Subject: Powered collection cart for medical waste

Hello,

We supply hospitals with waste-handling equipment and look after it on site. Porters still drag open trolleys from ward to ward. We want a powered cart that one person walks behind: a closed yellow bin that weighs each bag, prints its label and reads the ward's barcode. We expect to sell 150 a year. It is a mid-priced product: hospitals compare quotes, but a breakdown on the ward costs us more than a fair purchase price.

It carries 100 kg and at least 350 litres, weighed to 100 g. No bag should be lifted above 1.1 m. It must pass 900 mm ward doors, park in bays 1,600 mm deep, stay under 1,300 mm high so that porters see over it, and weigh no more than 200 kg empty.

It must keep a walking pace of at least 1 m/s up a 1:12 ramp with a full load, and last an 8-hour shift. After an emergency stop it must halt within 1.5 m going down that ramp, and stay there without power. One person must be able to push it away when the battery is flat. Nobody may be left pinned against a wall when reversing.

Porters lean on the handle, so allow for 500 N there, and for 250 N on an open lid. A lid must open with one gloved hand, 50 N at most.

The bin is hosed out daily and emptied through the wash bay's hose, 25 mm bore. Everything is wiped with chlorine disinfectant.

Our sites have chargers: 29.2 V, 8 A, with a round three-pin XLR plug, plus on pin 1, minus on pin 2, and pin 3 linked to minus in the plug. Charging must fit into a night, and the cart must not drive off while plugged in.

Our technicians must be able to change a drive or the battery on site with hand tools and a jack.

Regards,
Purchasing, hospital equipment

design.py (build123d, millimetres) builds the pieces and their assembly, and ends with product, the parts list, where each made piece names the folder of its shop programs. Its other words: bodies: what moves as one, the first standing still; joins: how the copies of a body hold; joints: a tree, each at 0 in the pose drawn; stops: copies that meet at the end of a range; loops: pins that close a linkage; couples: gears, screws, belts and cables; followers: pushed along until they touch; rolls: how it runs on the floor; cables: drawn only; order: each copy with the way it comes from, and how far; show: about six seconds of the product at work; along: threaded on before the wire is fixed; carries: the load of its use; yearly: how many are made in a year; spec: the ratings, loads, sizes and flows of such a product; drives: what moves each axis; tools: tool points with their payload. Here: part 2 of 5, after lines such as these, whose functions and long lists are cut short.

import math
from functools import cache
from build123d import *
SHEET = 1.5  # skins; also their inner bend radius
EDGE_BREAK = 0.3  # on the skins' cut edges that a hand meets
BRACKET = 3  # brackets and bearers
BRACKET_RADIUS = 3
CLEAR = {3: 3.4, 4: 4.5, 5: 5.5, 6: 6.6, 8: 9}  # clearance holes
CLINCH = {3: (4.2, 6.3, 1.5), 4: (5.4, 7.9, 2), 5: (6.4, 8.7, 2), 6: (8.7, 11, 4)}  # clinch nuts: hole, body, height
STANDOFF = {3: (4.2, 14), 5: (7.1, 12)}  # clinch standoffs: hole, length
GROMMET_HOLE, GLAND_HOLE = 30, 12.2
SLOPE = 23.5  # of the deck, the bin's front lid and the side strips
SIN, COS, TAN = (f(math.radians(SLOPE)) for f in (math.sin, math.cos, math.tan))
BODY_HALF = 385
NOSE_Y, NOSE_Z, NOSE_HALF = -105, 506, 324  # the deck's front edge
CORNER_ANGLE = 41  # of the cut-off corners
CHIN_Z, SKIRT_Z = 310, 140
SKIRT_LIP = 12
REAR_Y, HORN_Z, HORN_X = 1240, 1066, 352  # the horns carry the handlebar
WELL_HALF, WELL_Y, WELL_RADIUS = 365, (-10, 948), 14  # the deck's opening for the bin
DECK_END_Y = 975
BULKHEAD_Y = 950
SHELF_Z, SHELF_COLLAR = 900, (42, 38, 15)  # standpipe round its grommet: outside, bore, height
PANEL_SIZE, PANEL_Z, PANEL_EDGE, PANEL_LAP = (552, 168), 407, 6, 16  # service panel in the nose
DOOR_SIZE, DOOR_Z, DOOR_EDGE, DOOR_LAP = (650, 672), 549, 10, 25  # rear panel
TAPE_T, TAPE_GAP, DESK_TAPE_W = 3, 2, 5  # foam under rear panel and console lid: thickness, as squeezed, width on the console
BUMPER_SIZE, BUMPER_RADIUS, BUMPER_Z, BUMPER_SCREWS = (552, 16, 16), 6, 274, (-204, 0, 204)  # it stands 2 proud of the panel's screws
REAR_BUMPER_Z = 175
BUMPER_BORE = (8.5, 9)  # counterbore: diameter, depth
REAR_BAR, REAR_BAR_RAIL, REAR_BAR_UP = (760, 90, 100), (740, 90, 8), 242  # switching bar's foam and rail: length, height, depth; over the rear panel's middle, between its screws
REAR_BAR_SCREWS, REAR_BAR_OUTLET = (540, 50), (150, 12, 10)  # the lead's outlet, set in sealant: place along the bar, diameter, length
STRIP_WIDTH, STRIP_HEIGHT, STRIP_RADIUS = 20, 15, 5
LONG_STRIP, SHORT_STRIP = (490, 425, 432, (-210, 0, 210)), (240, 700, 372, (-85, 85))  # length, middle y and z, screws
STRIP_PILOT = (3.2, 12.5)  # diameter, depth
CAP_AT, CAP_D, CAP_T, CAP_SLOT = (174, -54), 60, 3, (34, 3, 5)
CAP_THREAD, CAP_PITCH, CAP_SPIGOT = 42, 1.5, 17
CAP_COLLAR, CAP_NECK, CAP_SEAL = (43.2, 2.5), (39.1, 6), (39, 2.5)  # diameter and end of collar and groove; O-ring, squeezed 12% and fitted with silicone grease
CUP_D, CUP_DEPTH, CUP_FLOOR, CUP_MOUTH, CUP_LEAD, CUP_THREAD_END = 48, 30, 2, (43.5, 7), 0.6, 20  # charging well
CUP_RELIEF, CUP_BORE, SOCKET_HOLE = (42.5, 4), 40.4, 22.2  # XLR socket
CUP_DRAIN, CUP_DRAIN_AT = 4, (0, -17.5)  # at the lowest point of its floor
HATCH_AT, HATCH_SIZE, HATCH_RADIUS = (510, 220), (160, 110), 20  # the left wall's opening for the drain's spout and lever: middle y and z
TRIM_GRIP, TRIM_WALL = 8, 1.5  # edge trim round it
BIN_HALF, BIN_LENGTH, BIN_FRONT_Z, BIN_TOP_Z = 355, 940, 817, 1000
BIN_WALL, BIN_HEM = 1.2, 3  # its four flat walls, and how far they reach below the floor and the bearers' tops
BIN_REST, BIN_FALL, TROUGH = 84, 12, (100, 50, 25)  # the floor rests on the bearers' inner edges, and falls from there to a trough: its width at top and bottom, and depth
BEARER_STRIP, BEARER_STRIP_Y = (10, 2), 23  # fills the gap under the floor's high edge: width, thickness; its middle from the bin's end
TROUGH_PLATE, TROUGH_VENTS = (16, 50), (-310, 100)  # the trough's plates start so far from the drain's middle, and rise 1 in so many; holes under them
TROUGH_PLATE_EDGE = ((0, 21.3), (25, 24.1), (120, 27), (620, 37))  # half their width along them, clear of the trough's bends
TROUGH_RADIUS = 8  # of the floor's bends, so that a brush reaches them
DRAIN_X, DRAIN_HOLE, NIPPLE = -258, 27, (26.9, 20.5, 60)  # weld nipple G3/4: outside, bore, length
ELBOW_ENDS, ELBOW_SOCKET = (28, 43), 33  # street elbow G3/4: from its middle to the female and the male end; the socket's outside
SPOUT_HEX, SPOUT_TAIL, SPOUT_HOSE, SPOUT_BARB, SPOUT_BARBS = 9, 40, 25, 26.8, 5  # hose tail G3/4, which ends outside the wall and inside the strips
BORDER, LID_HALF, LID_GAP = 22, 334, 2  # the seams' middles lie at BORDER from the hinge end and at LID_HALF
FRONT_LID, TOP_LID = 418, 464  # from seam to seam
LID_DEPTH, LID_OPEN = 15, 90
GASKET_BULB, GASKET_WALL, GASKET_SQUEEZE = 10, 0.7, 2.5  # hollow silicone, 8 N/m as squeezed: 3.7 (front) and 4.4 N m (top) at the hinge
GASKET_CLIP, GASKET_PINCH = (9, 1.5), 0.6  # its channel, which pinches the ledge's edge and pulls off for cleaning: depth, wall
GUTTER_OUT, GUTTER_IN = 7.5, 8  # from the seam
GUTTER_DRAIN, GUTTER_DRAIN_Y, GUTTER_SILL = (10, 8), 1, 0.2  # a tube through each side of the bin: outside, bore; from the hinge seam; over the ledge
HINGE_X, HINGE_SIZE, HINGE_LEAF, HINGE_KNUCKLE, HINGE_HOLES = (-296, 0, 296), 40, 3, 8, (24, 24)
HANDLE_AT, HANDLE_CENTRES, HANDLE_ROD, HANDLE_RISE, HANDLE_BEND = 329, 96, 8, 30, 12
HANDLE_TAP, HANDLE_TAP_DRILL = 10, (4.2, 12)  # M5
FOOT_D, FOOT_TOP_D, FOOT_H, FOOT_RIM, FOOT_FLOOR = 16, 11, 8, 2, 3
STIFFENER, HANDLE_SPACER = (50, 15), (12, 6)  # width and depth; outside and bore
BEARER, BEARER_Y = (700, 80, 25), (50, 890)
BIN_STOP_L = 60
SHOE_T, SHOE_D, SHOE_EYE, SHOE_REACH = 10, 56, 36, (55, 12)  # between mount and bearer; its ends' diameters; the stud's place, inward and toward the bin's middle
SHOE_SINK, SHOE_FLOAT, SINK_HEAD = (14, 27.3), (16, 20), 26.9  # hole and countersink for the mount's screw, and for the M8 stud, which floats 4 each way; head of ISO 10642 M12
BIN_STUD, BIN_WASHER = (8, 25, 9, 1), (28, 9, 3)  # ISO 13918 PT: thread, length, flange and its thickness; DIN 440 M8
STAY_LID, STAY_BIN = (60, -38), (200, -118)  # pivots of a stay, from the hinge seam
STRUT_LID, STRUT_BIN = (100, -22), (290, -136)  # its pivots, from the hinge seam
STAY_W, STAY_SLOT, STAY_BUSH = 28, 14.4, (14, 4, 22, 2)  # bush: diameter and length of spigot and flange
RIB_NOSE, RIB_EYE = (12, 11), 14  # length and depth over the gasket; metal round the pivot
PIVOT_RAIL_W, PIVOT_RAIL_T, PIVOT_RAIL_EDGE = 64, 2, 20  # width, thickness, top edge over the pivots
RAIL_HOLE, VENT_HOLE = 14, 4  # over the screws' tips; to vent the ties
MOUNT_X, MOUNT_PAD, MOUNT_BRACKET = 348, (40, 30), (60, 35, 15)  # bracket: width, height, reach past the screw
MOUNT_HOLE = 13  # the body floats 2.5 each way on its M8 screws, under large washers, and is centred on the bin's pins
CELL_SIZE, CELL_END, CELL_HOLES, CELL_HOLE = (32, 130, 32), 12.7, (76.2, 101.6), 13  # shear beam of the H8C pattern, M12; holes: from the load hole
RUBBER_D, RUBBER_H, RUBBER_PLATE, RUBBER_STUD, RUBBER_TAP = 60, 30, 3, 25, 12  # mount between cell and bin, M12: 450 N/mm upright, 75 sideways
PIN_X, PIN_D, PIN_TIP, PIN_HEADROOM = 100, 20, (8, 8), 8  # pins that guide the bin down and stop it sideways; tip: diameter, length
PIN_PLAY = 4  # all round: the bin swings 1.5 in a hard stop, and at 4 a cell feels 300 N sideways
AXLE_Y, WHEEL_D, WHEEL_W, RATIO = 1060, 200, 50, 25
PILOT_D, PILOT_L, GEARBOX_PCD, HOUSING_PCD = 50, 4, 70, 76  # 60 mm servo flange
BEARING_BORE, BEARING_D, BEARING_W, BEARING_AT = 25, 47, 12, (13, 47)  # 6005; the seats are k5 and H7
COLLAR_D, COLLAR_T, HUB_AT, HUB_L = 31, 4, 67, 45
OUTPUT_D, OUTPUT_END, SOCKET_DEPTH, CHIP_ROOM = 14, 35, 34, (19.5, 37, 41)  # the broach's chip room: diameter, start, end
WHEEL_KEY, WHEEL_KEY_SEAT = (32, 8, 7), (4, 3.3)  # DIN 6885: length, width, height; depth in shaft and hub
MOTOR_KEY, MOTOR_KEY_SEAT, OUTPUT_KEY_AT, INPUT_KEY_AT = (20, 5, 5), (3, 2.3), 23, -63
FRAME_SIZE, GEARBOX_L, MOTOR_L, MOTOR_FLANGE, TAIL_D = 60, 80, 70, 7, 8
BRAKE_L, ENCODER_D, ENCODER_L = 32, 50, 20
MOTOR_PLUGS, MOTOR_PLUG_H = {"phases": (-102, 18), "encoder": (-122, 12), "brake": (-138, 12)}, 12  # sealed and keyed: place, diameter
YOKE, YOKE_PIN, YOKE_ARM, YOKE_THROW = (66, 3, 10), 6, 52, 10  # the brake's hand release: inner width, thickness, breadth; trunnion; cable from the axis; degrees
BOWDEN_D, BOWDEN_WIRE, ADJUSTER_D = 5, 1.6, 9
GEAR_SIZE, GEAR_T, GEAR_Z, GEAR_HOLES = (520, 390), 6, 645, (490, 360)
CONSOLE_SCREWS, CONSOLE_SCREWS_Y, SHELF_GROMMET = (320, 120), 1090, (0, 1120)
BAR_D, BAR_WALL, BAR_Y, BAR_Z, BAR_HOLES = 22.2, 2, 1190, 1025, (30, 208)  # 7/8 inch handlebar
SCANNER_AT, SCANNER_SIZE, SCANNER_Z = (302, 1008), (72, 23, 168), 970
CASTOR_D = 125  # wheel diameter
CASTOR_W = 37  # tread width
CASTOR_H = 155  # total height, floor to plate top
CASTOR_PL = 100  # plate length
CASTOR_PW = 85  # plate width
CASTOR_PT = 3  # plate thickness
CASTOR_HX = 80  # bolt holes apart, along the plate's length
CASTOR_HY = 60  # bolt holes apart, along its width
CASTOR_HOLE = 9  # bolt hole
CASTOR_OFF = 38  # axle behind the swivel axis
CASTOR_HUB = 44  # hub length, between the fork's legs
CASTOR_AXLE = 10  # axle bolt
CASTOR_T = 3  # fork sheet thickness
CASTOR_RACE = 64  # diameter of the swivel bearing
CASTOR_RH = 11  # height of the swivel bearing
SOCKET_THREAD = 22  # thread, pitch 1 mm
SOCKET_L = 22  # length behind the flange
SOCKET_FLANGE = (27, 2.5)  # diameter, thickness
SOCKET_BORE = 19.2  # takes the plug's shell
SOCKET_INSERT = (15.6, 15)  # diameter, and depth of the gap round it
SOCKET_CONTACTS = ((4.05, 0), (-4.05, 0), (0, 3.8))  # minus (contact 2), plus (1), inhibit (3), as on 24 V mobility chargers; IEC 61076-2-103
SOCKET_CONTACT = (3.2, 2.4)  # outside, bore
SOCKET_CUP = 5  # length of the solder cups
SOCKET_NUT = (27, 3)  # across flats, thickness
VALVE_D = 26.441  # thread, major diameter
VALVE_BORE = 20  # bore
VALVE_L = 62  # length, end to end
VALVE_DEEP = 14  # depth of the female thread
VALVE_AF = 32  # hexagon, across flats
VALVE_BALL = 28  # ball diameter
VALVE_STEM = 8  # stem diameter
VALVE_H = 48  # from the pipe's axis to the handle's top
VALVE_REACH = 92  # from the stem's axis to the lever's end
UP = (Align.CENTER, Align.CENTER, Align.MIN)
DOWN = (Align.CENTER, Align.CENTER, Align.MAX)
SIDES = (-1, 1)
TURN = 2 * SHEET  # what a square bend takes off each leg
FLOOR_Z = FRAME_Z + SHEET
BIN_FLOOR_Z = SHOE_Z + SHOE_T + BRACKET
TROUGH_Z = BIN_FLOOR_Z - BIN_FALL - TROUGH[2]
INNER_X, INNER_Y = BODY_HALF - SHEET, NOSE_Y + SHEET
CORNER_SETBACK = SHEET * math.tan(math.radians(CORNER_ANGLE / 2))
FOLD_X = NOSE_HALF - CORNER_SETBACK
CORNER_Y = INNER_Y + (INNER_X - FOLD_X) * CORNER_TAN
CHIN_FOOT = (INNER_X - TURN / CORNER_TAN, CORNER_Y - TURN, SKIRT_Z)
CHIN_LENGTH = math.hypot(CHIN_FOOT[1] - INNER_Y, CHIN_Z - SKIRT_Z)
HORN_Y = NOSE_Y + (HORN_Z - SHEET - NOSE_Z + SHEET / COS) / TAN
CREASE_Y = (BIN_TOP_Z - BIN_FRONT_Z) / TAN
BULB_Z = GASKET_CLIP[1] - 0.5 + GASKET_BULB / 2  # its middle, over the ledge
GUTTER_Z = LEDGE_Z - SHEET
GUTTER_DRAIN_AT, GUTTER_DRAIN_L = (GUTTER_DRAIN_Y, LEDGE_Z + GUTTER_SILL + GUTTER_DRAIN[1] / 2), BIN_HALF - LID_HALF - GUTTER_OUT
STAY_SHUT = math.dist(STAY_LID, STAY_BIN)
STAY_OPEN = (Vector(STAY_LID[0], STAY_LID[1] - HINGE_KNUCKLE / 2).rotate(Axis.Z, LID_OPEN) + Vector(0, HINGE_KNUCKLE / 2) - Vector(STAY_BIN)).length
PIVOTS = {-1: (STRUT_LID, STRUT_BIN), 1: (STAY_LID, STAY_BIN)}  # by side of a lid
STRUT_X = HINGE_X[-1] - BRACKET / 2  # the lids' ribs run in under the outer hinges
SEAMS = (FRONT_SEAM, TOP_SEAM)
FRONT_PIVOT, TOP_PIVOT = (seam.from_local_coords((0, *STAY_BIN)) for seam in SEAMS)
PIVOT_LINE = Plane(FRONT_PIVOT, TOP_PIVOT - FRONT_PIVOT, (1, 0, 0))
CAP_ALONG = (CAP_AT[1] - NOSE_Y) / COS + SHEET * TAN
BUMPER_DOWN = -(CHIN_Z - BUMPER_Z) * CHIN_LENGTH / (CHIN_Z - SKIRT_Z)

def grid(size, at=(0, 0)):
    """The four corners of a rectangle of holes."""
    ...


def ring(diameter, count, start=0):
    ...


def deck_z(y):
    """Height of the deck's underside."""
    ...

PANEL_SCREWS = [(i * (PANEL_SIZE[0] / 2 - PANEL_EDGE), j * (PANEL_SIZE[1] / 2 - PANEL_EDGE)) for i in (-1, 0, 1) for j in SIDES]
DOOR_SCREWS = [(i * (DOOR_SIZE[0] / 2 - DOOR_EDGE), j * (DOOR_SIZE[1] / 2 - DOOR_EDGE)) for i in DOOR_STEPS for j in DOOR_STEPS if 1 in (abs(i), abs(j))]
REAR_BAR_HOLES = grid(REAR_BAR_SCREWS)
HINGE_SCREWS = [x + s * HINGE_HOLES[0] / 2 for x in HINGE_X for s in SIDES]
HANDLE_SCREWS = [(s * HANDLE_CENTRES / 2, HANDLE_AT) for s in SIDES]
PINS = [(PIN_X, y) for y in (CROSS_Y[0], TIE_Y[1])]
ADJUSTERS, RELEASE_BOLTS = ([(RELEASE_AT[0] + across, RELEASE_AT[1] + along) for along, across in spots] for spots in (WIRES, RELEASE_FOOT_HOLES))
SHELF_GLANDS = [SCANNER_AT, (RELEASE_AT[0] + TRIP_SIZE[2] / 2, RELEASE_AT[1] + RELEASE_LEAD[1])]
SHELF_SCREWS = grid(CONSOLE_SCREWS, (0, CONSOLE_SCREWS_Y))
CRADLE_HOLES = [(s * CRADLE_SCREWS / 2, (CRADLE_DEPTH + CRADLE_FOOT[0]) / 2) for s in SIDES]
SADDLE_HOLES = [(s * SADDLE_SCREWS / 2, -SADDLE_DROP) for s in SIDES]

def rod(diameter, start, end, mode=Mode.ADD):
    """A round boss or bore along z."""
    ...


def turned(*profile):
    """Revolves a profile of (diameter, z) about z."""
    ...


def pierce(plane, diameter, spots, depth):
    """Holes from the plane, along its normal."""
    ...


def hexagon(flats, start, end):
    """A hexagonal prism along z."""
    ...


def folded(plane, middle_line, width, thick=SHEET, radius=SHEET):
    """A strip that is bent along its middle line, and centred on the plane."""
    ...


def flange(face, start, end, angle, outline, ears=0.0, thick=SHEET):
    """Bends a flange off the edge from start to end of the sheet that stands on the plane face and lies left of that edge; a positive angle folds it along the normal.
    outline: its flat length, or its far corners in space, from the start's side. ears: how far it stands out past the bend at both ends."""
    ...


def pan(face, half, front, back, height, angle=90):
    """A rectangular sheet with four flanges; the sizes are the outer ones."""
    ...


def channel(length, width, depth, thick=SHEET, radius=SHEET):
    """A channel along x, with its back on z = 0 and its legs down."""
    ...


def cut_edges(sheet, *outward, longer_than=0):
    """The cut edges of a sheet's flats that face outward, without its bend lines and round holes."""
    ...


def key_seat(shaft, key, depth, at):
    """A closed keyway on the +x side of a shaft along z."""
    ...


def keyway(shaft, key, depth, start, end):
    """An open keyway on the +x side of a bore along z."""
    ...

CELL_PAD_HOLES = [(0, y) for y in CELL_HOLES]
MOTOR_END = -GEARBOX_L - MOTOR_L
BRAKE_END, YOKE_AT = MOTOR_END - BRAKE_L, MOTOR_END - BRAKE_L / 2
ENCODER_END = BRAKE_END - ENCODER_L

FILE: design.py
def make_drive_wheel():
    middle = HUB_AT + HUB_L / 2
    inner, outer = middle - WHEEL_W / 2, middle + WHEEL_W / 2
    with BuildPart() as wheel:
        turned((BEARING_BORE, HUB_AT), (46, HUB_AT), (52, middle - 5), (158, middle - 5), (164, inner), (WHEEL_D, inner), (WHEEL_D, outer), (164, outer), (158, middle + 5), (52, middle + 5),
               (46, HUB_AT + HUB_L), (BEARING_BORE, HUB_AT + HUB_L))
        fillet(wheel.edges().filter_by(GeomType.CIRCLE).group_by(SortBy.RADIUS)[-1], 6)
        keyway(BEARING_BORE, WHEEL_KEY, WHEEL_KEY_SEAT[1], inner, outer)
        pierce(Plane.XY.offset(inner), 26, ring(106, 5), WHEEL_W)
    return wheel.part


def make_gearbox_housing():
    with BuildPart() as housing:
        rod(FRAME_SIZE, -GEARBOX_L, 0)
        for start, length in ((-12, 12), (-GEARBOX_L, 30)):  # square flanges
            with BuildSketch(Plane.XY.offset(start)):
                RectangleRounded(FRAME_SIZE + 2, FRAME_SIZE + 2, 5)
            extrude(amount=length)
        rod(PILOT_D - 0.02, 0, PILOT_L - 1)
        rod(17.1, -14, PILOT_L, Mode.SUBTRACT)
        rod(46, -46, -14, Mode.SUBTRACT)  # ring gear
        rod(26.1, -GEARBOX_L, -46, Mode.SUBTRACT)
        rod(36.1, -58.1, -49.9, Mode.SUBTRACT)  # the input's bearing
        rod(PILOT_D, -GEARBOX_L, 3.5 - GEARBOX_L, Mode.SUBTRACT)
        pierce(Plane.XY.offset(-12), 5, ring(GEARBOX_PCD, 4, 45), 12)
        pierce(Plane.XY.offset(-GEARBOX_L), 4, ring(GEARBOX_PCD, 4, 45), 12)
    return housing.part


def make_gearbox_output():
    with BuildPart() as output:
        turned((0, OUTPUT_END), (OUTPUT_D - 1, OUTPUT_END), (OUTPUT_D, OUTPUT_END - 0.5), (OUTPUT_D, 4), (17, 4), (17, -14.1),
               (45, -14.1), (45, -45.9), (9, -45.9), (9, -34), (0, -34))  # planet carriers
        key_seat(OUTPUT_D, MOTOR_KEY, MOTOR_KEY_SEAT[0], OUTPUT_KEY_AT)
    return output.part


def make_gearbox_input():
    with BuildPart() as hub:
        turned((0, -34.5), (8, -34.5), (8, -46.1), (26, -46.1), (26, -50), (36, -50), (36, -58), (26, -58),
               (26, 4 - GEARBOX_L), (OUTPUT_D, 4 - GEARBOX_L), (OUTPUT_D, -49), (0, -49))  # sun pinion and hollow shaft
        keyway(OUTPUT_D, MOTOR_KEY, MOTOR_KEY_SEAT[1], -GEARBOX_L, -49)
    return hub.part


def make_motor_stator():
    with BuildPart() as stator:
        with BuildSketch(Plane.XY.offset(MOTOR_END)) as case:
            Rectangle(FRAME_SIZE, FRAME_SIZE)
            chamfer(case.vertices(), 17)
        extrude(amount=MOTOR_L)
        with BuildSketch(Plane.XY.offset(-GEARBOX_L)):
            RectangleRounded(FRAME_SIZE, FRAME_SIZE, 4)
        extrude(amount=-MOTOR_FLANGE)
        rod(PILOT_D - 0.02, -GEARBOX_L, 3 - GEARBOX_L)
        for z, diameter in MOTOR_PLUGS.values():
            with Locations(Plane((FRAME_SIZE / 2, 0, z), z_dir=(1, 0, 0))):
                Cylinder(diameter / 2, MOTOR_PLUG_H, align=UP)
        rod(30, MOTOR_END + 10, -GEARBOX_L - 10, Mode.SUBTRACT)
        rod(OUTPUT_D + 0.1, -GEARBOX_L - 10, 3 - GEARBOX_L, Mode.SUBTRACT)
        rod(TAIL_D + 0.1, MOTOR_END, MOTOR_END + 10, Mode.SUBTRACT)
        pierce(Plane.XY.offset(-GEARBOX_L - MOTOR_FLANGE), CLEAR[4], ring(GEARBOX_PCD, 4, 45), MOTOR_FLANGE)
    return stator.part


def make_motor_rotor():
    with BuildPart() as rotor:
        rod(OUTPUT_D, -GEARBOX_L - 11, -50)
        rod(29, MOTOR_END + 10.1, -GEARBOX_L - 10.1)  # magnets
        rod(TAIL_D, BRAKE_END - ENCODER_L / 2, MOTOR_END + 11)
        key_seat(OUTPUT_D, MOTOR_KEY, MOTOR_KEY_SEAT[0], INPUT_KEY_AT)
    return rotor.part


def make_brake_body():
    """A closed housing on the motor's end; the hand release enters it by two sealed trunnions."""
    with BuildPart() as body:
        rod(FRAME_SIZE, BRAKE_END, MOTOR_END)
        rod(TAIL_D + 0.1, BRAKE_END, MOTOR_END, Mode.SUBTRACT)
        with Locations(*[Plane((0, s * FRAME_SIZE / 2, YOKE_AT), z_dir=(0, s, 0)) for s in SIDES]):
            Hole(YOKE_PIN / 2 + 0.05, YOKE_PIN + 0.1)
    return body.part


def make_brake_lever():
    """A yoke that lifts the brake's armature while its cable is pulled; the brake's springs take it back."""
    width, thick, breadth = YOKE
    with BuildPart() as lever:
        with BuildSketch(Plane.XY.offset(YOKE_AT)):
            RectangleRounded(width + 2 * thick, width + 2 * thick, 2 * thick)
            RectangleRounded(width, width, thick, mode=Mode.SUBTRACT)
            split(bisect_by=Plane.YZ.offset(-breadth / 2))
            with Locations((width / 2, 0)):
                Rectangle(YOKE_ARM + 5 - width / 2, 2 * thick, align=(Align.MIN, Align.CENTER))
        extrude(amount=breadth / 2, both=True)
        with Locations(*[Plane((0, s * width / 2, YOKE_AT), z_dir=(0, s, 0)) for s in SIDES]):
            Cylinder(YOKE_PIN / 2, (width - FRAME_SIZE) / 2 + YOKE_PIN, align=DOWN)
    return lever.part


def make_encoder_case():
    """The motor's sealed end cap, with the lug on which the release cable's sheath stops."""
    with BuildPart() as case:
        rod(ENCODER_D, ENCODER_END, BRAKE_END)
        fillet(case.edges().group_by(Axis.Z)[0], 3)
        with BuildSketch(Plane.XY.offset(BRAKE_END - 9)):
            with Locations((YOKE_ARM / 2, 0)):
                SlotCenterToCenter(YOKE_ARM, ADJUSTER_D + 5)
        extrude(amount=5)
        with Locations((YOKE_ARM, 0, ENCODER_END)):
            Cylinder(ADJUSTER_D / 2, ENCODER_L - 9, align=UP)
        pierce(Plane.XY.offset(ENCODER_END), BOWDEN_D + 0.2, [(YOKE_ARM, 0)], ENCODER_L)
        rod(TAIL_D + 0.1, BRAKE_END - ENCODER_L / 2 - 1, BRAKE_END, Mode.SUBTRACT)
    return case.part


def make_castor_plate():
    with BuildPart() as plate:
        with Locations((0, 0, -CASTOR_PT / 2)):
            Box(CASTOR_PL, CASTOR_PW, CASTOR_PT)
        fillet(plate.edges().filter_by(Axis.Z), 2.5 * CASTOR_PT)
        with GridLocations(CASTOR_HX, CASTOR_HY, 2, 2):
            Hole(CASTOR_HOLE / 2)
        with Locations((0, 0, -CASTOR_PT)):  # upper ball race
            Cone(0.36 * CASTOR_RACE, 0.46 * CASTOR_RACE, 0.45 * CASTOR_RH, rotation=(180, 0, 0), align=(Align.CENTER, Align.CENTER, Align.MIN))
        floor = CASTOR_PT + CASTOR_RH + CASTOR_T
        with Locations((0, 0, -floor / 2 - 0.2)):  # king pin, riveted under the fork
            Cylinder(CASTOR_AXLE / 2 + 1, floor + 0.4 - CASTOR_PT)
        with Locations((0, 0, -floor - 0.2)):
            Cone(0.8 * CASTOR_AXLE + 1, 0.6 * CASTOR_AXLE, 0.3 * CASTOR_AXLE, rotation=(180, 0, 0), align=(Align.CENTER, Align.CENTER, Align.MIN))
        Cylinder(0.8 * CASTOR_AXLE, CASTOR_PT, mode=Mode.SUBTRACT)  # the pin's head lies sunk in the plate
    return plate.part


def make_castor_fork():
    top, axle = -CASTOR_PT - CASTOR_RH, CASTOR_D / 2 - CASTOR_H
    with BuildPart() as fork:
        with BuildSketch(Plane.YZ):  # bent sheet: a crown and two legs
            with Locations((0, top - CASTOR_H)):
                RectangleRounded(CASTOR_HUB + 2 * CASTOR_T, 2 * CASTOR_H, 2.5 * CASTOR_T)
                RectangleRounded(CASTOR_HUB, 2 * CASTOR_H - 2 * CASTOR_T, 1.5 * CASTOR_T, mode=Mode.SUBTRACT)
        extrude(amount=2 * CASTOR_D, both=True)
        with BuildSketch(Plane.XZ):  # outline from the side
            with Locations((-CASTOR_OFF, axle)):
                Circle(1.3 * CASTOR_AXLE)
            with Locations((0, top - CASTOR_RH / 2)):
                Rectangle(CASTOR_RACE, CASTOR_RH)
            make_hull()
        extrude(amount=CASTOR_D, both=True, mode=Mode.INTERSECT)
        with Locations((0, 0, top)):  # lower ball race
            Cone(CASTOR_RACE / 2, 0.46 * CASTOR_RACE, 0.5 * CASTOR_RH, align=(Align.CENTER, Align.CENTER, Align.MIN))
        with Locations((0, 0, top)):
            Cylinder(CASTOR_AXLE / 2 + 1.1, 3 * CASTOR_RH, mode=Mode.SUBTRACT)
        with Locations(Location((-CASTOR_OFF, 0, axle), (90, 0, 0))):
            Cylinder(CASTOR_AXLE / 2, CASTOR_HUB + 2 * CASTOR_T + 1.6 * CASTOR_AXLE)
        for side in (-1, 1):  # bolt head and nut
            with BuildSketch(Plane((-CASTOR_OFF, side * (CASTOR_HUB / 2 + CASTOR_T), axle), (1, 0, 0), (0, side, 0))):
                RegularPolygon(0.8 * CASTOR_AXLE, 6, major_radius=False)
            extrude(amount=0.65 * CASTOR_AXLE)
    return fork.part


def make_castor_wheel():
    with BuildPart() as wheel:
        with Locations(Location((-CASTOR_OFF, 0, CASTOR_D / 2 - CASTOR_H), (90, 0, 0))):
            Cylinder(CASTOR_D / 2, CASTOR_W)
        fillet(wheel.edges().filter_by(GeomType.CIRCLE), 0.16 * CASTOR_W)
        for side in (-1, 1):
            with Locations(Location((-CASTOR_OFF, side * CASTOR_W / 2, CASTOR_D / 2 - CASTOR_H), (90, 0, 0))):
                Cylinder(0.38 * CASTOR_D, 0.06 * CASTOR_W, mode=Mode.SUBTRACT)  # the rim lies in from the tread
                Cylinder(0.33 * CASTOR_D, 0.6 * CASTOR_W, mode=Mode.SUBTRACT)
        with Locations(Location((-CASTOR_OFF, 0, CASTOR_D / 2 - CASTOR_H), (90, 0, 0))):
            Cylinder(0.9 * CASTOR_AXLE + 2, CASTOR_HUB - 0.4)
            Cylinder(CASTOR_AXLE / 2 + 0.1, 2 * CASTOR_HUB, mode=Mode.SUBTRACT)
    return wheel.part


def make_load_cell():
    """The load stands over the origin; the fixed end lies at +y."""
    width, length, height = CELL_SIZE
    with BuildPart() as cell:
        with Locations((0, -CELL_END, 0)):
            Box(*CELL_SIZE, align=(Align.CENTER, Align.MIN, Align.MAX))
        with Locations(*[Plane((s * width / 2, CELL_HOLES[0] / 2, -height / 2), z_dir=(s, 0, 0)) for s in SIDES]):  # gauge pockets
            Hole(11, 11)
        with Locations(Plane((0, length - CELL_END, -height / 2), z_dir=(0, 1, 0))):  # gland
            Cylinder(6, 10, align=UP)
        pierce(Plane.XY.offset(-height), CELL_HOLE, CELL_PAD_HOLES, height)
        rod(12, -height, 0, Mode.SUBTRACT)  # M12
    return cell.part


def make_mount_stud():
    with BuildPart() as plate:
        turned((0, -RUBBER_STUD), (10, -RUBBER_STUD), (12, 1 - RUBBER_STUD), (12, 0), (RUBBER_D, 0), (RUBBER_D, RUBBER_PLATE), (0, RUBBER_PLATE))
    return plate.part


def make_mount_plate():
    with BuildPart() as plate:
        rod(RUBBER_D, RUBBER_H - RUBBER_PLATE, RUBBER_H)
        rod(18, RUBBER_H - RUBBER_TAP - 1, RUBBER_H)  # a closed bush, buried in the rubber
        rod(12, RUBBER_H - RUBBER_TAP, RUBBER_H, Mode.SUBTRACT)  # M12
    return plate.part


def make_mount_rubber():
    with BuildPart() as rubber:
        rod(RUBBER_D, RUBBER_PLATE, RUBBER_H - RUBBER_PLATE)
        rod(18, RUBBER_H - RUBBER_TAP - 1, RUBBER_H, Mode.SUBTRACT)
    return rubber.part


SHOE_L = math.hypot(*SHOE_REACH)


def make_bin_shoe():
    """Screwed on a mount. A bearer lies on it, held from below by a blind stud, so that nothing pierces the bin's floor."""
    slant = math.degrees(math.asin((SHOE_D - SHOE_EYE) / 2 / SHOE_L))
    with BuildPart() as shoe:
        with BuildSketch():
            with BuildLine():
                heel, eye = CenterArc((0, 0), SHOE_D / 2, 90 - slant, 180 + 2 * slant), CenterArc((SHOE_L, 0), SHOE_EYE / 2, slant - 90, 180 - 2 * slant)
                Line(heel @ 1, eye @ 0)
                Line(eye @ 1, heel @ 0)
            make_face()
        extrude(amount=SHOE_T)
        for x, (hole, sink) in ((0, SHOE_SINK), (SHOE_L, SHOE_FLOAT)):
            with Locations((x, 0, SHOE_T)):
                CounterSinkHole(hole / 2, sink / 2, counter_sink_angle=90)
    return shoe.part


# Body: welded from sheet and ground at the seams. A skin that is not yet dressed is as it leaves the brake, with square edges

def make_nose(dressed=True):
    """The front wall with both cut-off corners."""
    face, half, top = Plane.XZ.offset(-INNER_Y), FOLD_X - CORNER_SETBACK, deck_z(NOSE_Y)
    with BuildPart() as nose:
        with BuildSketch(face):
            Polygon((-half, CHIN_Z), (half, CHIN_Z), (half, top), (-half, top), align=None)
            with Locations((0, PANEL_Z)):
                RectangleRounded(PANEL_SIZE[0] - 2 * PANEL_LAP, PANEL_SIZE[1] - 2 * PANEL_LAP, 8, mode=Mode.SUBTRACT)
        extrude(amount=SHEET)
        pierce(face, CLINCH[3][0], [(x, PANEL_Z + z) for x, z in PANEL_SCREWS], SHEET)
        for s in SIDES:
            edge = [(s * half, CHIN_Z), (s * half, top)][::s]
            corners = [(s * CHIN_FOOT[0], *CHIN_FOOT[1:]), (s * INNER_X, CORNER_Y, SKIRT_Z), (s * INNER_X, CORNER_Y, deck_z(CORNER_Y - SHEET))][::s]
            flange(face, *edge, -CORNER_ANGLE, corners)
        if dressed:
            chamfer([edge for edge in cut_edges(nose.part, (0, -1, 0)) if abs(edge.center().Z - top) > 1], EDGE_BREAK)  # all but the one under the deck's front edge
    return nose.part


def make_chin(dressed=True):
    with BuildPart() as chin:
        with BuildSketch():
            Polygon((-CHIN_FOOT[0], -CHIN_LENGTH), (CHIN_FOOT[0], -CHIN_LENGTH), (FOLD_X, 0), (-FOLD_X, 0), align=None)
        extrude(amount=SHEET)
        pierce(Plane.XY, CLINCH[4][0], [(x, BUMPER_DOWN) for x in BUMPER_SCREWS], SHEET)
        if dressed:
            chamfer(cut_edges(chin.part, (0, 0, 1)) + [chin.edges().group_by(Axis.Y)[0].sort_by(Axis.Z)[0]], EDGE_BREAK)  # its free lower edge from both sides
    return chin.part


STRIP_SCREWS = [[(y + along * COS, z + along * SIN) for along in screws] for length, y, z, screws in (LONG_STRIP, SHORT_STRIP)]


@cache
def make_right_wall(dressed=True):
    rear, foot = REAR_Y - SHEET, SKIRT_Z + TURN
    with BuildPart() as wall:
        with BuildSketch(Plane.YZ):
            Polygon((CORNER_Y, foot), (rear, foot), (rear, HORN_Z - SHEET), (HORN_Y, HORN_Z - SHEET), (CORNER_Y, deck_z(CORNER_Y)), align=None)
        extrude(amount=SHEET)
        flange(Plane.YZ, (CORNER_Y, foot), (rear, foot), -90, SKIRT_LIP - TURN)
        pierce(Plane.YZ, CLEAR[4], STRIP_SCREWS[0] + STRIP_SCREWS[1], SHEET)
        if dressed:
            chamfer(cut_edges(wall.part, (1, 0, -1)), EDGE_BREAK)
    return wall.part


def make_left_wall(dressed=True):
    with BuildPart() as wall:
        mirror(make_right_wall(dressed), Plane.YZ)
        with BuildSketch(Plane.YZ):
            with Locations(HATCH_AT):
                RectangleRounded(*HATCH_SIZE, HATCH_RADIUS)
        extrude(amount=-SHEET, mode=Mode.SUBTRACT)
    return wall.part


def make_hatch_trim():
    # Keeps the sheet's edge off the hand that works the drain
    outline = lambda out, mode=Mode.ADD: RectangleRounded(HATCH_SIZE[0] + 2 * out, HATCH_SIZE[1] + 2 * out, HATCH_RADIUS + out, mode=mode)
    with BuildPart() as trim:
        for inner, half, mode in ((-TRIM_WALL, SHEET / 2 + TRIM_WALL, Mode.ADD), (0, (SHEET - GASKET_PINCH) / 2, Mode.SUBTRACT)):
            with BuildSketch():
                outline(TRIM_GRIP)
                outline(inner, Mode.SUBTRACT)
            extrude(amount=half, both=True, mode=mode)
    return trim.part


def make_deck(dressed=True):
    """The sloping rim round the bin; its two tails cap the horns."""
    along = lambda y: (y - NOSE_Y) / COS
    corner, tail = along(CORNER_Y - CORNER_SETBACK), along(HORN_Y) - SHEET * math.tan(math.radians(SLOPE / 2))
    right = [(NOSE_HALF, 0), (BODY_HALF, corner), (BODY_HALF, tail), (HORN_X, tail), (HORN_X, along(DECK_END_Y))]
    with BuildPart() as deck:
        with BuildSketch() as rim:
            Polygon(*right, *[(-x, y) for x, y in right[::-1]], align=None)
            fillet(rim.vertices().filter_by_position(Axis.Y, along(DECK_END_Y) - 1, along(DECK_END_Y) + 1), 5)
            with Locations((0, along(sum(WELL_Y) / 2))):
                RectangleRounded(2 * WELL_HALF, (WELL_Y[1] - WELL_Y[0]) / COS, WELL_RADIUS, mode=Mode.SUBTRACT)
        extrude(amount=SHEET)
        pierce(Plane.XY, CUP_MOUTH[0] + 2 * CUP_LEAD, [(CAP_AT[0], CAP_ALONG)], SHEET)
        for start, end in ((BODY_HALF, HORN_X), (-HORN_X, -BODY_HALF)):
            flange(Plane.XY, (start, tail), (end, tail), -SLOPE, REAR_Y - HORN_Y - (along(HORN_Y) - tail))
        if dressed:
            chamfer(cut_edges(deck.part, (0, 0, 1)), EDGE_BREAK)
    return deck.part


def make_bulkhead():
    # Parts the bin's well from the electrics cabinet
    with BuildPart() as wall:
        with Locations((0, 0, FLOOR_Z)):
            Box(2 * INNER_X, SHEET, deck_z(BULKHEAD_Y) - FLOOR_Z, align=(Align.CENTER, Align.MIN, Align.MIN))
        pierce(Plane.XZ.offset(-SHEET), STANDOFF[5][0], grid(GEAR_HOLES, (0, GEAR_Z)), SHEET)
    return wall.part


def make_shelf():
    """The cabinet's top, bent up at both ends into the horns' inner walls."""
    face, half, front, rear = Plane.XY.offset(SHELF_Z - SHEET), HORN_X - SHEET, BULKHEAD_Y + SHEET, REAR_Y - SHEET
    with BuildPart() as shelf:
        with BuildSketch(face):
            Polygon((-half, front), (half, front), (half, rear), (-half, rear), align=None)
        extrude(amount=SHEET)
        for s in SIDES:
            corners = [(s * HORN_X, front, deck_z(front)), (s * HORN_X, HORN_Y, HORN_Z - SHEET), (s * HORN_X, rear, HORN_Z - SHEET)][::s]
            flange(face, *[(s * half, front), (s * half, rear)][::s], 90, corners)
        pierce(face, GROMMET_HOLE, [SHELF_GROMMET], SHEET)
        pierce(face, GLAND_HOLE, SHELF_GLANDS, SHEET)
        pierce(face, CLINCH[6][0], SHELF_SCREWS + RELEASE_BOLTS, SHEET)
        pierce(face, CLEAR[6], ADJUSTERS, SHEET)
        pierce(face, CLINCH[4][0], [(SCANNER_AT[0] + x, SCANNER_AT[1] + y) for x, y in CRADLE_HOLES], SHEET)
        pierce(Plane.YZ.offset(-BODY_HALF), CLINCH[6][0], [(BAR_Y + y, BAR_Z + z) for y, z in SADDLE_HOLES], 2 * BODY_HALF)
    return shelf.part


def make_shelf_collar():
    # Welded round the loom's hole, so that nothing runs from shelf or console into the cabinet
    return make_tube(*SHELF_COLLAR)


def make_rear_wall(dressed=True):
    foot, lip = SKIRT_Z + TURN, BODY_HALF - SKIRT_LIP - 1
    right = [(BODY_HALF, foot), (BODY_HALF, HORN_Z - SHEET), (HORN_X, HORN_Z - SHEET), (HORN_X, SHELF_Z)]
    with BuildPart() as wall:
        with BuildSketch() as outline:
            Polygon(*right, *[(-x, z) for x, z in right[::-1]], align=None)
            fillet(outline.vertices().filter_by_position(Axis.Y, SHELF_Z - 1, SHELF_Z + 1), SHEET)
            with Locations((0, DOOR_Z)):
                RectangleRounded(DOOR_SIZE[0] - 2 * DOOR_LAP, DOOR_SIZE[1] - 2 * DOOR_LAP, 10, mode=Mode.SUBTRACT)
        extrude(amount=SHEET)
        flange(Plane.XY, (-lip, foot), (lip, foot), 90, SKIRT_LIP - TURN)  # turns the edge away from the operator's shins
        pierce(Plane.XY, CLINCH[5][0], [(x, DOOR_Z + z) for x, z in DOOR_SCREWS], SHEET)
        pierce(Plane.XY, CLINCH[4][0], [(x, REAR_BUMPER_Z) for x in BUMPER_SCREWS], SHEET)
        if dressed:
            chamfer(cut_edges(wall.part, (0, -1, -1), longer_than=20), EDGE_BREAK)  # the short ones lie at the ends of the walls' lips
    return wall.part


def make_body_bracket():
    # Welded inside a side wall; stands on a pad of the frame
    width, height, reach = MOUNT_BRACKET
    x = INNER_X - MOUNT_X - BRACKET / 2
    with BuildPart() as bracket:
        folded(Plane.XZ, [(-reach, BRACKET / 2), (x, BRACKET / 2), (x, height)], width, BRACKET, BRACKET_RADIUS)
        pierce(Plane.XY, MOUNT_HOLE, [(0, 0)], BRACKET)
    return bracket.part


def make_service_panel(dressed=True):
    with BuildPart() as panel:
        with BuildSketch():
            RectangleRounded(*PANEL_SIZE, 2)
        extrude(amount=SHEET)
        pierce(Plane.XY, CLEAR[3], PANEL_SCREWS, SHEET)
        if dressed:
            chamfer(cut_edges(panel.part, (0, 0, 1)), EDGE_BREAK)
    return panel.part


def make_rear_panel(dressed=True):
    with BuildPart() as panel:
        with BuildSketch():
            RectangleRounded(*DOOR_SIZE, 6)
        extrude(amount=SHEET)
        pierce(Plane.XY, CLEAR[5], DOOR_SCREWS + [(x, REAR_BAR_UP + y) for x, y in REAR_BAR_HOLES], SHEET)
        pierce(Plane.XY, GLAND_HOLE, [(REAR_BAR_OUTLET[0], REAR_BAR_UP)], SHEET)
        if dressed:
            chamfer(cut_edges(panel.part, (0, 0, 1), (0, 0, -1)), EDGE_BREAK)
    return panel.part


def make_rear_gasket():
    with BuildPart() as foam:
        with BuildSketch():
            RectangleRounded(*DOOR_SIZE, 6)
            Rectangle(DOOR_SIZE[0] - 2 * DOOR_LAP, DOOR_SIZE[1] - 2 * DOOR_LAP, mode=Mode.SUBTRACT)
        extrude(amount=TAPE_T)
        pierce(Plane.XY, CLEAR[5], DOOR_SCREWS, TAPE_T)
    return foam.part


def make_bumper():
    length, width, height = BUMPER_SIZE
    with BuildPart() as bumper:
        with BuildSketch():
            SlotOverall(length, width)
        extrude(amount=height)
        fillet(bumper.edges().group_by(Axis.Z)[-1], BUMPER_RADIUS)
        with Locations(*[(x, 0, height) for x in BUMPER_SCREWS]):
            CounterBoreHole(CLEAR[4] / 2, BUMPER_BORE[0] / 2, BUMPER_BORE[1])
    return bumper.part

def make_switching_bar_rail():
    """Lies on the rear panel and reaches past its edges, so that a push goes into the rear wall."""
    along, outlet, length = REAR_BAR_OUTLET
    with BuildPart() as rail:
        Box(*REAR_BAR_RAIL, align=UP)
        with Locations((along, 0, 0)):
            Cylinder(outlet / 2, length, align=DOWN)
        pierce(Plane.XY, 5, REAR_BAR_HOLES, REAR_BAR_RAIL[2])  # M5
    return rail.part


def make_switching_bar_foam():
    with BuildPart() as foam:
        with Locations((0, 0, REAR_BAR_RAIL[2])):
            Box(*REAR_BAR, align=UP)
        fillet(foam.edges().group_by(Axis.Z)[-1], 20)
    return foam.part


def side_strip(length, screws):
    with BuildPart() as strip:
        with BuildSketch():
            SlotOverall(length, STRIP_WIDTH)
        extrude(amount=STRIP_HEIGHT)
        fillet(strip.edges().group_by(Axis.Z)[-1], STRIP_RADIUS)
        pierce(Plane.XY, STRIP_PILOT[0], [(x, 0) for x in screws], STRIP_PILOT[1])
    return strip.part


def make_long_strip():
    return side_strip(LONG_STRIP[0], LONG_STRIP[3])


def make_short_strip():
    return side_strip(SHORT_STRIP[0], SHORT_STRIP[3])


def make_charging_well():
    # Welded under the deck; holds the charging socket below the cap
    floor = CUP_FLOOR - CUP_DEPTH
    with BuildPart() as well:
        rod(CUP_D, -CUP_DEPTH, 0)
        rod(CUP_BORE, floor, 0, Mode.SUBTRACT)
        rod(CAP_THREAD, -CUP_THREAD_END, 0, Mode.SUBTRACT)  # M42 x 1.5
        rod(CUP_MOUTH[0], -CUP_MOUTH[1], 0, Mode.SUBTRACT)
        rod(CUP_RELIEF[0], -CUP_THREAD_END - CUP_RELIEF[1], -CUP_THREAD_END, Mode.SUBTRACT)
        rod(SOCKET_HOLE, -CUP_DEPTH, 0, Mode.SUBTRACT)
        pierce(Plane.XY.offset(-CUP_DEPTH), CUP_DRAIN, [CUP_DRAIN_AT], CUP_FLOOR)
        chamfer(well.faces().sort_by(Axis.Z)[-1].inner_wires()[0].edges(), CUP_LEAD)
    return well.part


def make_charging_cap():
    with BuildPart() as cap:
        turned((0, CAP_T), (CAP_D - 1, CAP_T), (CAP_D, CAP_T - 0.5), (CAP_D, 0), (CAP_COLLAR[0], 0), (CAP_COLLAR[0], -CAP_COLLAR[1]), (CAP_NECK[0], -CAP_COLLAR[1]),
               (CAP_NECK[0], -CAP_NECK[1]), (CAP_THREAD, -CAP_NECK[1]), (CAP_THREAD, 1.5 - CAP_SPIGOT), (CAP_THREAD - 3, -CAP_SPIGOT), (0, -CAP_SPIGOT))
        with BuildSketch(Plane.XY.offset(CAP_T)):  # coin slot
            SlotOverall(*CAP_SLOT[:2], rotation=90)
        extrude(amount=-CAP_SLOT[2], mode=Mode.SUBTRACT)
    return cap.part


def make_cap_seal():
    with BuildPart() as seal:
        Torus(sum(CAP_SEAL) / 2, CAP_SEAL[1] / 2)
    return seal.part


def make_socket_shell():
    with BuildPart() as shell:
        rod(SOCKET_FLANGE[0], 0, SOCKET_FLANGE[1])
        rod(SOCKET_THREAD, -SOCKET_L, 0)
        rod(SOCKET_BORE, -SOCKET_L, SOCKET_FLANGE[1], Mode.SUBTRACT)
        chamfer(shell.edges().group_by(Axis.Z)[-1], 0.5)
    return shell.part


def make_socket_insert():
    with BuildPart() as insert:
        rod(SOCKET_INSERT[0], -SOCKET_L, SOCKET_FLANGE[1])
        rod(SOCKET_BORE - 0.06, -SOCKET_L, -SOCKET_INSERT[1])
        pierce(Plane.XY.offset(-SOCKET_L), SOCKET_CONTACT[0] + 0.06, SOCKET_CONTACTS, SOCKET_L + SOCKET_FLANGE[1])
    return insert.part


def make_socket_contacts():
    with BuildPart() as contacts:
        with BuildSketch():
            with Locations(*SOCKET_CONTACTS):
                Circle(SOCKET_CONTACT[0] / 2)
                Circle(SOCKET_CONTACT[1] / 2, mode=Mode.SUBTRACT)
        extrude(amount=-SOCKET_L - SOCKET_CUP)
    return contacts.part


def make_socket_nut():
    with BuildPart() as nut:
        with BuildSketch(Plane.XY.offset(-CUP_FLOOR)):
            RegularPolygon(SOCKET_NUT[0] / 2, 6, major_radius=False)
            Circle(SOCKET_THREAD / 2, mode=Mode.SUBTRACT)
        extrude(amount=-SOCKET_NUT[1])
    return nut.part


# Bin and lids

BIN_WIDTH = 2 * (BIN_HALF - BIN_WALL)  # inside


def floor_line(inset, z):
    """The floor from front to rear; it rests on the bearers' inner edges at z."""
    lip = (BIN_LENGTH - TROUGH[0]) / 2
    front = [(inset, z + BIN_FALL * (BIN_REST - inset) / (lip - BIN_REST)), (lip, z - BIN_FALL), ((BIN_LENGTH - TROUGH[1]) / 2, z - BIN_FALL - TROUGH[2])]
    return front + [(BIN_LENGTH - y, height) for y, height in front[::-1]]


def make_bin_hood(dressed=True):
    """Slope and top: a light frame with one bend round the two openings."""
    half = SHEET / 2
    line = [(half * SIN, BIN_FRONT_Z - half * COS), (CREASE_Y + half * (1 / COS - 1) / TAN, BIN_TOP_Z - half), (BIN_LENGTH, BIN_TOP_Z - half)]
    with BuildPart() as hood:
        folded(Plane.YZ, line, BIN_WIDTH)
        for seam, length in zip(SEAMS, (FRONT_LID, TOP_LID)):
            with BuildSketch(seam):
                with Locations((0, length / 2)):
                    RectangleRounded(2 * LID_HALF + LID_GAP, length + LID_GAP, 1)
            extrude(amount=-SHEET, mode=Mode.SUBTRACT)
            pierce(seam.offset(-SHEET), CLINCH[4][0], [(x, -HINGE_HOLES[1] / 2) for x in HINGE_SCREWS], SHEET)
        if dressed:
            chamfer(cut_edges(hood.part, (0, 0, 1)), EDGE_BREAK)
    return hood.part


def bin_end(top, outward, dressed):
    with BuildPart() as wall:
        with Locations((0, BIN_FLOOR_Z - BIN_HEM)):
            Box(BIN_WIDTH, top - BIN_FLOOR_Z + BIN_HEM, BIN_WALL, align=(Align.CENTER, Align.MIN, Align.MIN))
        if dressed:
            chamfer(cut_edges(wall.part, (0, 0, outward)), EDGE_BREAK)
    return wall.part


def make_bin_front(dressed=True):
    return bin_end(BIN_FRONT_Z - SHEET * COS, 1, dressed)


def make_bin_back(dressed=True):
    return bin_end(BIN_TOP_Z - SHEET, -1, dressed)


def make_bin_side(dressed=True):
    with BuildPart() as side:
        with BuildSketch() as outline:
            Polygon(*floor_line(0, BIN_FLOOR_Z - BIN_HEM), (BIN_LENGTH, BIN_TOP_Z), (CREASE_Y, BIN_TOP_Z), (0, BIN_FRONT_Z), align=None)
            fillet(outline.vertices().group_by(Axis.Y)[-1].sort_by(Axis.X)[0], TURN)
        extrude(amount=BIN_WALL)
        pierce(Plane.XY, GUTTER_DRAIN[0] + 0.2, [tuple(seam.from_local_coords((0, *GUTTER_DRAIN_AT)))[1:] for seam in SEAMS], BIN_WALL)
        if dressed:
            chamfer(cut_edges(side.part, (0, 0, 1), (0, 0, -1)), EDGE_BREAK)  # either face may lie outside
    return side.part


def make_bin_floor():
    # Butts against the walls, so that no lap holds dirt; its trough stiffens it and leads to the drain
    with BuildPart() as floor:
        folded(Plane.YZ, floor_line(BIN_WALL + 0.05, SHEET / 2), BIN_WIDTH, radius=TROUGH_RADIUS)
        pierce(Plane.XY.offset(TROUGH_Z - BIN_FLOOR_Z), DRAIN_HOLE, [(DRAIN_X, BIN_LENGTH / 2)], SHEET)
        pierce(Plane.XY.offset(TROUGH_Z - BIN_FLOOR_Z), VENT_HOLE, [(x, BIN_LENGTH / 2) for x in TROUGH_VENTS], SHEET)
    return floor.part


def trough_plate(length):
    # Welded tight into the trough; rises away from the drain
    with BuildPart() as plate:
        with BuildSketch():
            Polygon(*[(x, -y) for x, y in TROUGH_PLATE_EDGE], *TROUGH_PLATE_EDGE[::-1], align=None)
            Rectangle(length, TROUGH[0], align=(Align.MIN, Align.CENTER), mode=Mode.INTERSECT)
        extrude(amount=SHEET)
    return plate.part


def make_short_trough_plate():
    return trough_plate(BIN_WIDTH / 2 + DRAIN_X - TROUGH_PLATE[0])


def make_long_trough_plate():
    return trough_plate(BIN_WIDTH / 2 - DRAIN_X - TROUGH_PLATE[0])


@cache
def make_bearer_strip():
    with BuildPart() as strip:
        Box(BEARER[0], *BEARER_STRIP, align=UP)
    return strip.part


def make_drain_nipple():
    # Its top is welded in flush with the trough
    outer, bore, length = NIPPLE
    with BuildPart() as nipple:
        turned((bore, 0), (outer, 0), (outer, VALVE_DEEP + 4 - length), (VALVE_D, VALVE_DEEP + 3 - length), (VALVE_D, -length), (bore, -length))
    return nipple.part


def make_drain_elbow():
    # Its socket points up and its male end along x
    (female, male), (outer, bore, _) = ELBOW_ENDS, NIPPLE
    bend = female - VALVE_DEEP
    with BuildPart() as elbow:
        with BuildSketch(Plane.XY.offset(bend)):
            Circle(outer / 2)
            Circle(bore / 2, mode=Mode.SUBTRACT)
        revolve(axis=Axis((bend, 0, bend), (0, -1, 0)), revolution_arc=90)
        turned((bore, bend), (outer, bend), (ELBOW_SOCKET, bend + 1), (ELBOW_SOCKET, female), (VALVE_D, female), (VALVE_D, bend + 1), (bore, bend + 1))
        with BuildSketch(Plane.YZ.offset(bend)):
            Circle(VALVE_D / 2)
            Circle(bore / 2, mode=Mode.SUBTRACT)
        extrude(amount=male - bend)
    return elbow.part


def make_drain_spout():
    # The wash bay's hose is pushed on here
    neck, thread = SPOUT_HEX + SPOUT_TAIL / 5, 1 - VALVE_DEEP
    pitch = (SPOUT_HEX + SPOUT_TAIL - neck) / SPOUT_BARBS
    barbs = [corner for k in range(SPOUT_BARBS) for corner in ((SPOUT_BARB, neck + k * pitch), (SPOUT_HOSE, neck + (k + 1) * pitch))]
    with BuildPart() as spout:
        turned((0, thread), (VALVE_D, thread), (VALVE_D, 0), (SPOUT_HOSE, 0), (SPOUT_HOSE, neck), *barbs, (0, SPOUT_HEX + SPOUT_TAIL))
        hexagon(VALVE_AF, 0, SPOUT_HEX)
        rod(VALVE_BORE, thread, SPOUT_HEX + SPOUT_TAIL, Mode.SUBTRACT)
    return spout.part


def make_valve_body():
    with BuildPart() as body:
        with Locations(Rotation(0, 90, 0)):
            Cylinder(VALVE_BALL / 2 + 2.5, VALVE_L - 2 * VALVE_DEEP - 1)
        chamfer(body.edges().filter_by(GeomType.CIRCLE), 1.5)
        for side in SIDES:
            with BuildSketch(Plane.YZ.offset(side * VALVE_L / 2)):
                RegularPolygon(VALVE_AF / 2, 6, major_radius=False)
            extrude(amount=-side * (VALVE_DEEP + 1))
        Cylinder(VALVE_STEM / 2 + 3.5, 0.66 * VALVE_H, align=UP)  # the stem's neck
        with Locations(Rotation(0, 90, 0)):
            Cylinder(VALVE_BORE / 2, VALVE_L, mode=Mode.SUBTRACT)
        with Locations(*[Location((side * (VALVE_L - VALVE_DEEP) / 2, 0, 0), (0, 90, 0)) for side in SIDES]):
            Cylinder(VALVE_D / 2, VALVE_DEEP, mode=Mode.SUBTRACT)
        Sphere(VALVE_BALL / 2 + 0.15, mode=Mode.SUBTRACT)
        Cylinder(VALVE_STEM / 2 + 0.1, VALVE_H, align=UP, mode=Mode.SUBTRACT)
    return body.part


def make_valve_handle():
    low, thick, wide = 0.66 * VALVE_H + 0.3, 0.05 * VALVE_H + 0.5, 1.6 * VALVE_STEM + 3
    with BuildPart() as handle:
        Sphere(VALVE_BALL / 2)
        Cylinder(VALVE_STEM / 2, low + 2 * thick + 2, align=UP)
        with Locations(Rotation(0, 90, 0)):
            Cylinder(VALVE_BORE / 2, VALVE_L, mode=Mode.SUBTRACT)
        with BuildSketch(Plane.XZ):  # the lever from the side: a cranked strip
            with BuildLine():
                lever = Polyline((-wide / 2, low + thick / 2), (wide * 0.7, low + thick / 2), (wide * 0.7 + 0.3 * VALVE_H, VALVE_H - thick), (VALVE_REACH - 1, VALVE_H - thick))
            trace(lever, thick)
        extrude(amount=wide / 2, both=True)
        with BuildSketch(Plane.YZ.offset(wide * 0.7 + 0.36 * VALVE_H)):  # the plastic sleeve
            with Locations((0, VALVE_H - thick)):
                RectangleRounded(wide + 3, 2 * thick, 0.9 * thick)
        extrude(amount=VALVE_REACH - wide * 0.7 - 0.36 * VALVE_H)
        with BuildSketch(Plane.XY.offset(low + thick)):  # the nut
            RegularPolygon(0.8 * VALVE_STEM, 6, major_radius=False)
        extrude(amount=0.55 * VALVE_STEM)
    return handle.part


def make_bin_screw():
    """ISO 10642 M12 x 20."""
    with BuildPart() as screw:
        turned((0, -20), (12, -20), (12, (12 - SINK_HEAD) / 2), (SINK_HEAD, 0), (0, 0))
        with BuildSketch():
            RegularPolygon(8 / 2, 6, major_radius=False)
        extrude(amount=-5, mode=Mode.SUBTRACT)
    return screw.part


def make_bin_stud():
    size, length, collar, thick = BIN_STUD
    with BuildPart() as bolt:
        turned((0, 0), (collar, 0), (collar, thick), (size, thick), (size, length - 0.75), (size - 1.5, length), (0, length))
    return bolt.part


def make_bearer():
    with BuildPart() as bearer:
        channel(*BEARER, BRACKET, BRACKET_RADIUS)
    return bearer.part


def make_bin_stop():
    # Welded between a bearer's legs, round a pin of the frame
    with BuildPart() as plate:
        Box(BIN_STOP_L, BEARER[1] - 2 * BRACKET, BRACKET, align=UP)
        pierce(Plane.XY, PIN_D + 2 * PIN_PLAY, [(0, PINS[0][1] - BEARER_Y[0])], BRACKET)
    return plate.part


def gutter(length, drained=True):
    # The ledge under an opening, on whose edge the gasket sits
    face = Plane.XY.offset(GUTTER_Z)
    with BuildPart() as ledge:
        pan(face, LID_HALF + GUTTER_OUT, -GUTTER_OUT, length + GUTTER_OUT, -GUTTER_Z - SHEET)
        with BuildSketch(face):
            with Locations((0, length / 2)):
                RectangleRounded(2 * (LID_HALF - GUTTER_IN), length - 2 * GUTTER_IN, 1)
        extrude(amount=SHEET, mode=Mode.SUBTRACT)
        if drained:
            pierce(Plane.YZ.offset(-BIN_HALF), GUTTER_DRAIN[1], [GUTTER_DRAIN_AT], 2 * BIN_HALF)
    return ledge.part


def make_front_gutter():
    return gutter(FRONT_LID)


def make_top_gutter():
    return gutter(TOP_LID)


def make_gutter_drain():
    # Leads what runs into a lid's seam out through the bin's side
    return make_tube(*GUTTER_DRAIN, GUTTER_DRAIN_L)


def gasket(length):
    # A closed frame of hollow bulb, under the lid's rim
    (depth, wall), half = GASKET_CLIP, LID_HALF - GUTTER_IN
    corners = [(half, length / 2), (half, length - GUTTER_IN), (-half, length - GUTTER_IN), (-half, GUTTER_IN), (half, GUTTER_IN)]
    with BuildPart() as frame:
        with BuildLine() as edge:
            Polyline(*corners, close=True)
        with BuildSketch(Plane((half, length / 2, 0), (1, 0, 0), (0, -1, 0))):
            with Locations((depth, -SHEET / 2)):
                Rectangle(depth + 0.5 + wall, SHEET + 2 * wall, align=(Align.MAX, Align.CENTER))
                Rectangle(depth + 0.5, SHEET - GASKET_PINCH, align=(Align.MAX, Align.CENTER), mode=Mode.SUBTRACT)
            with Locations((GUTTER_IN - (LID_GAP + SHEET) / 2, BULB_Z)):
                Circle(GASKET_BULB / 2)
                Circle(GASKET_BULB / 2 - GASKET_WALL, mode=Mode.SUBTRACT)
        sweep(path=edge.line, transition=Transition.RIGHT)
    return frame.part


def make_front_gasket():
    return gasket(FRONT_LID)


def make_top_gasket():
    return gasket(TOP_LID)


def lid(length):
    face = Plane.XY.offset(-SHEET)
    with BuildPart() as sheet:
        pan(face, LID_HALF - LID_GAP / 2, LID_GAP / 2, length - LID_GAP / 2, LID_DEPTH, -90)
        pierce(face, CLINCH[4][0], [(x, HINGE_HOLES[1] / 2) for x in HINGE_SCREWS], SHEET)
        pierce(face, CLEAR[5], HANDLE_SCREWS, SHEET)
    return sheet.part


def make_front_lid():
    return lid(FRONT_LID)


def make_top_lid():
    return lid(TOP_LID)


def make_lid_stiffener():
    # With the lid it forms a closed box between the ribs, so that the one gas spring can't twist the lid
    with BuildPart() as stiffener:
        channel(2 * STRUT_X, *STIFFENER)
        pierce(Plane.XY.offset(-SHEET), CLEAR[5], [(x, 0) for x, y in HANDLE_SCREWS], SHEET)
    return stiffener.part


HANDLE_SPACER_L = STIFFENER[1] - SHEET


def make_handle_spacer():
    # Fills the stiffener where a handle's screw passes
    return make_tube(*HANDLE_SPACER, HANDLE_SPACER_L)


def make_lid_rib():
    # Stands on edge under the lid, from an outer hinge across the stiffener's end, and takes the upper pivot of a gas spring or stay
    (along, down), (nose, shallow), start, tip = STAY_LID, RIB_NOSE, LID_GAP / 2 + TURN, -SHEET - STIFFENER[1]
    far = HANDLE_AT + STIFFENER[0] / 2
    with BuildPart() as rib:
        with BuildSketch() as outline:
            Polygon((start, -SHEET), (start, -shallow), (nose, -shallow), (along - RIB_EYE, down - RIB_EYE), (STRUT_LID[0] + RIB_EYE, down - RIB_EYE), (far, tip),
                    (far, -SHEET), align=None)
            fillet(outline.vertices().group_by(Axis.Y)[0], 10)
            fillet(outline.vertices().filter_by_position(Axis.Y, tip - 1, 1 - shallow), 3)
        extrude(amount=BRACKET)
        pierce(Plane.XY, CLINCH[6][0], [STAY_LID, STRUT_LID], BRACKET)
    return rib.part


def pivot_rail(side):
    # Welded to the bin's side as a closed box, and to its front and rear walls; takes the lower pivots of both lids
    way, turn = PIVOT_LINE.x_dir, 2 * PIVOT_RAIL_T
    front, rear = ((y - FRONT_PIVOT.Y) / way.Y for y in (BIN_WALL + 0.1, BIN_LENGTH - BIN_WALL - 0.1))
    lean, low, high = way.Z / way.Y, PIVOT_RAIL_EDGE - PIVOT_RAIL_W + turn, PIVOT_RAIL_EDGE - turn
    corners = [(front + low * lean, low), (rear + (low - turn) * lean, low), (rear + high * lean, high), (front + (high + turn) * lean, high)]
    pivots = [PIVOT_LINE.to_local_coords(seam.from_local_coords((0, *PIVOTS[round(side * seam.x_dir.X)][1]))) for seam in SEAMS]
    with BuildPart() as rail:
        with BuildSketch():
            Polygon(*corners, align=None)
        extrude(amount=PIVOT_RAIL_T)
        for start, end in (corners[:2], corners[2:]):
            flange(Plane.XY, start, end, 90, BIN_WIDTH / 2 - STRUT_X - turn, thick=PIVOT_RAIL_T)
        pierce(Plane.XY, CLINCH[6][0], [(pivot.X, pivot.Y) for pivot in pivots], PIVOT_RAIL_T)
    return rail.part


def make_right_pivot_rail():
    return pivot_rail(1)


def make_left_pivot_rail():
    with BuildPart() as rail:
        mirror(pivot_rail(-1), Plane.XY)
    return rail.part


def make_handle():
    x = HANDLE_CENTRES / 2
    with BuildPart() as handle:
        with BuildLine(Plane.XZ) as bow:
            FilletPolyline((-x, FOOT_FLOOR), (-x, HANDLE_RISE), (x, HANDLE_RISE), (x, FOOT_FLOOR), radius=HANDLE_BEND)
        with BuildSketch(Plane((-x, 0, FOOT_FLOOR))):
            Circle(HANDLE_ROD / 2)
        sweep(path=bow.line)
        for diameter, depth in (HANDLE_TAP_DRILL, (5, HANDLE_TAP)):  # M5
            pierce(Plane.XY.offset(FOOT_FLOOR), diameter, [(-x, 0), (x, 0)], depth)
    return handle.part


FOOT_BORE = HANDLE_ROD + 0.2


def make_handle_foot():
    with BuildPart() as foot:
        turned((CLEAR[5], 0), (FOOT_D, 0), (FOOT_D, FOOT_RIM), (FOOT_TOP_D, FOOT_H), (FOOT_BORE, FOOT_H), (FOOT_BORE, FOOT_FLOOR), (CLEAR[5], FOOT_FLOOR))
    return foot.part


def hinge_leaf(side, knuckles):
    """The pin runs along x over the seam."""
    radius, pitch = HINGE_KNUCKLE / 2, HINGE_SIZE / 5
    with BuildPart() as leaf:
        with Locations((0, side * (HINGE_SIZE / 2 + radius + 0.3) / 2, 0)):
            Box(HINGE_SIZE, HINGE_SIZE / 2 - radius - 0.3, HINGE_LEAF, align=UP)
        for k in knuckles:
            with Locations((k * pitch, side * (radius + 1) / 2, 0)):
                Box(pitch - 0.15, radius + 1, HINGE_LEAF, align=UP)
            with Locations((k * pitch, 0, radius)):
                Cylinder(radius, pitch - 0.15, rotation=(0, 90, 0))
        with Locations((0, 0, radius)):
            Cylinder(radius / 2 + 0.03 * (side > 0), HINGE_SIZE, rotation=(0, 90, 0), mode=Mode.ADD if side < 0 else Mode.SUBTRACT)
        pierce(Plane.XY, CLEAR[4], [(s * HINGE_HOLES[0] / 2, side * HINGE_HOLES[1] / 2) for s in SIDES], HINGE_LEAF)
    return leaf.part


def make_hinge_fixed_leaf():
    return hinge_leaf(-1, (-2, 0, 2))


def make_hinge_moving_leaf():
    return hinge_leaf(1, (-1, 1))


def make_lid_stay():
    # Hangs on the lid at the origin; the far end of its slot stops the lid, so that the gas spring is never pulled
    near, far = STAY_SHUT - 5, STAY_OPEN - (STAY_SLOT - STAY_BUSH[0])
    with BuildPart() as stay:
        with BuildSketch():
            with Locations((far / 2, 0)):
                SlotCenterToCenter(far, STAY_W)
            Circle(STAY_SLOT / 2, mode=Mode.SUBTRACT)
            with Locations(((near + far) / 2, 0)):
                SlotCenterToCenter(far - near + STAY_SLOT - STAY_BUSH[0], STAY_SLOT, mode=Mode.SUBTRACT)
        extrude(amount=BRACKET)
    return stay.part


def make_stay_bush():
    spigot, length, outer, thick = STAY_BUSH
    with BuildPart() as bush:
        turned((CLEAR[6], 0), (spigot - 0.6, 0), (spigot, 0.3), (spigot, length), (outer, length), (outer, length + thick), (CLEAR[6], length + thick))
    return bush.part
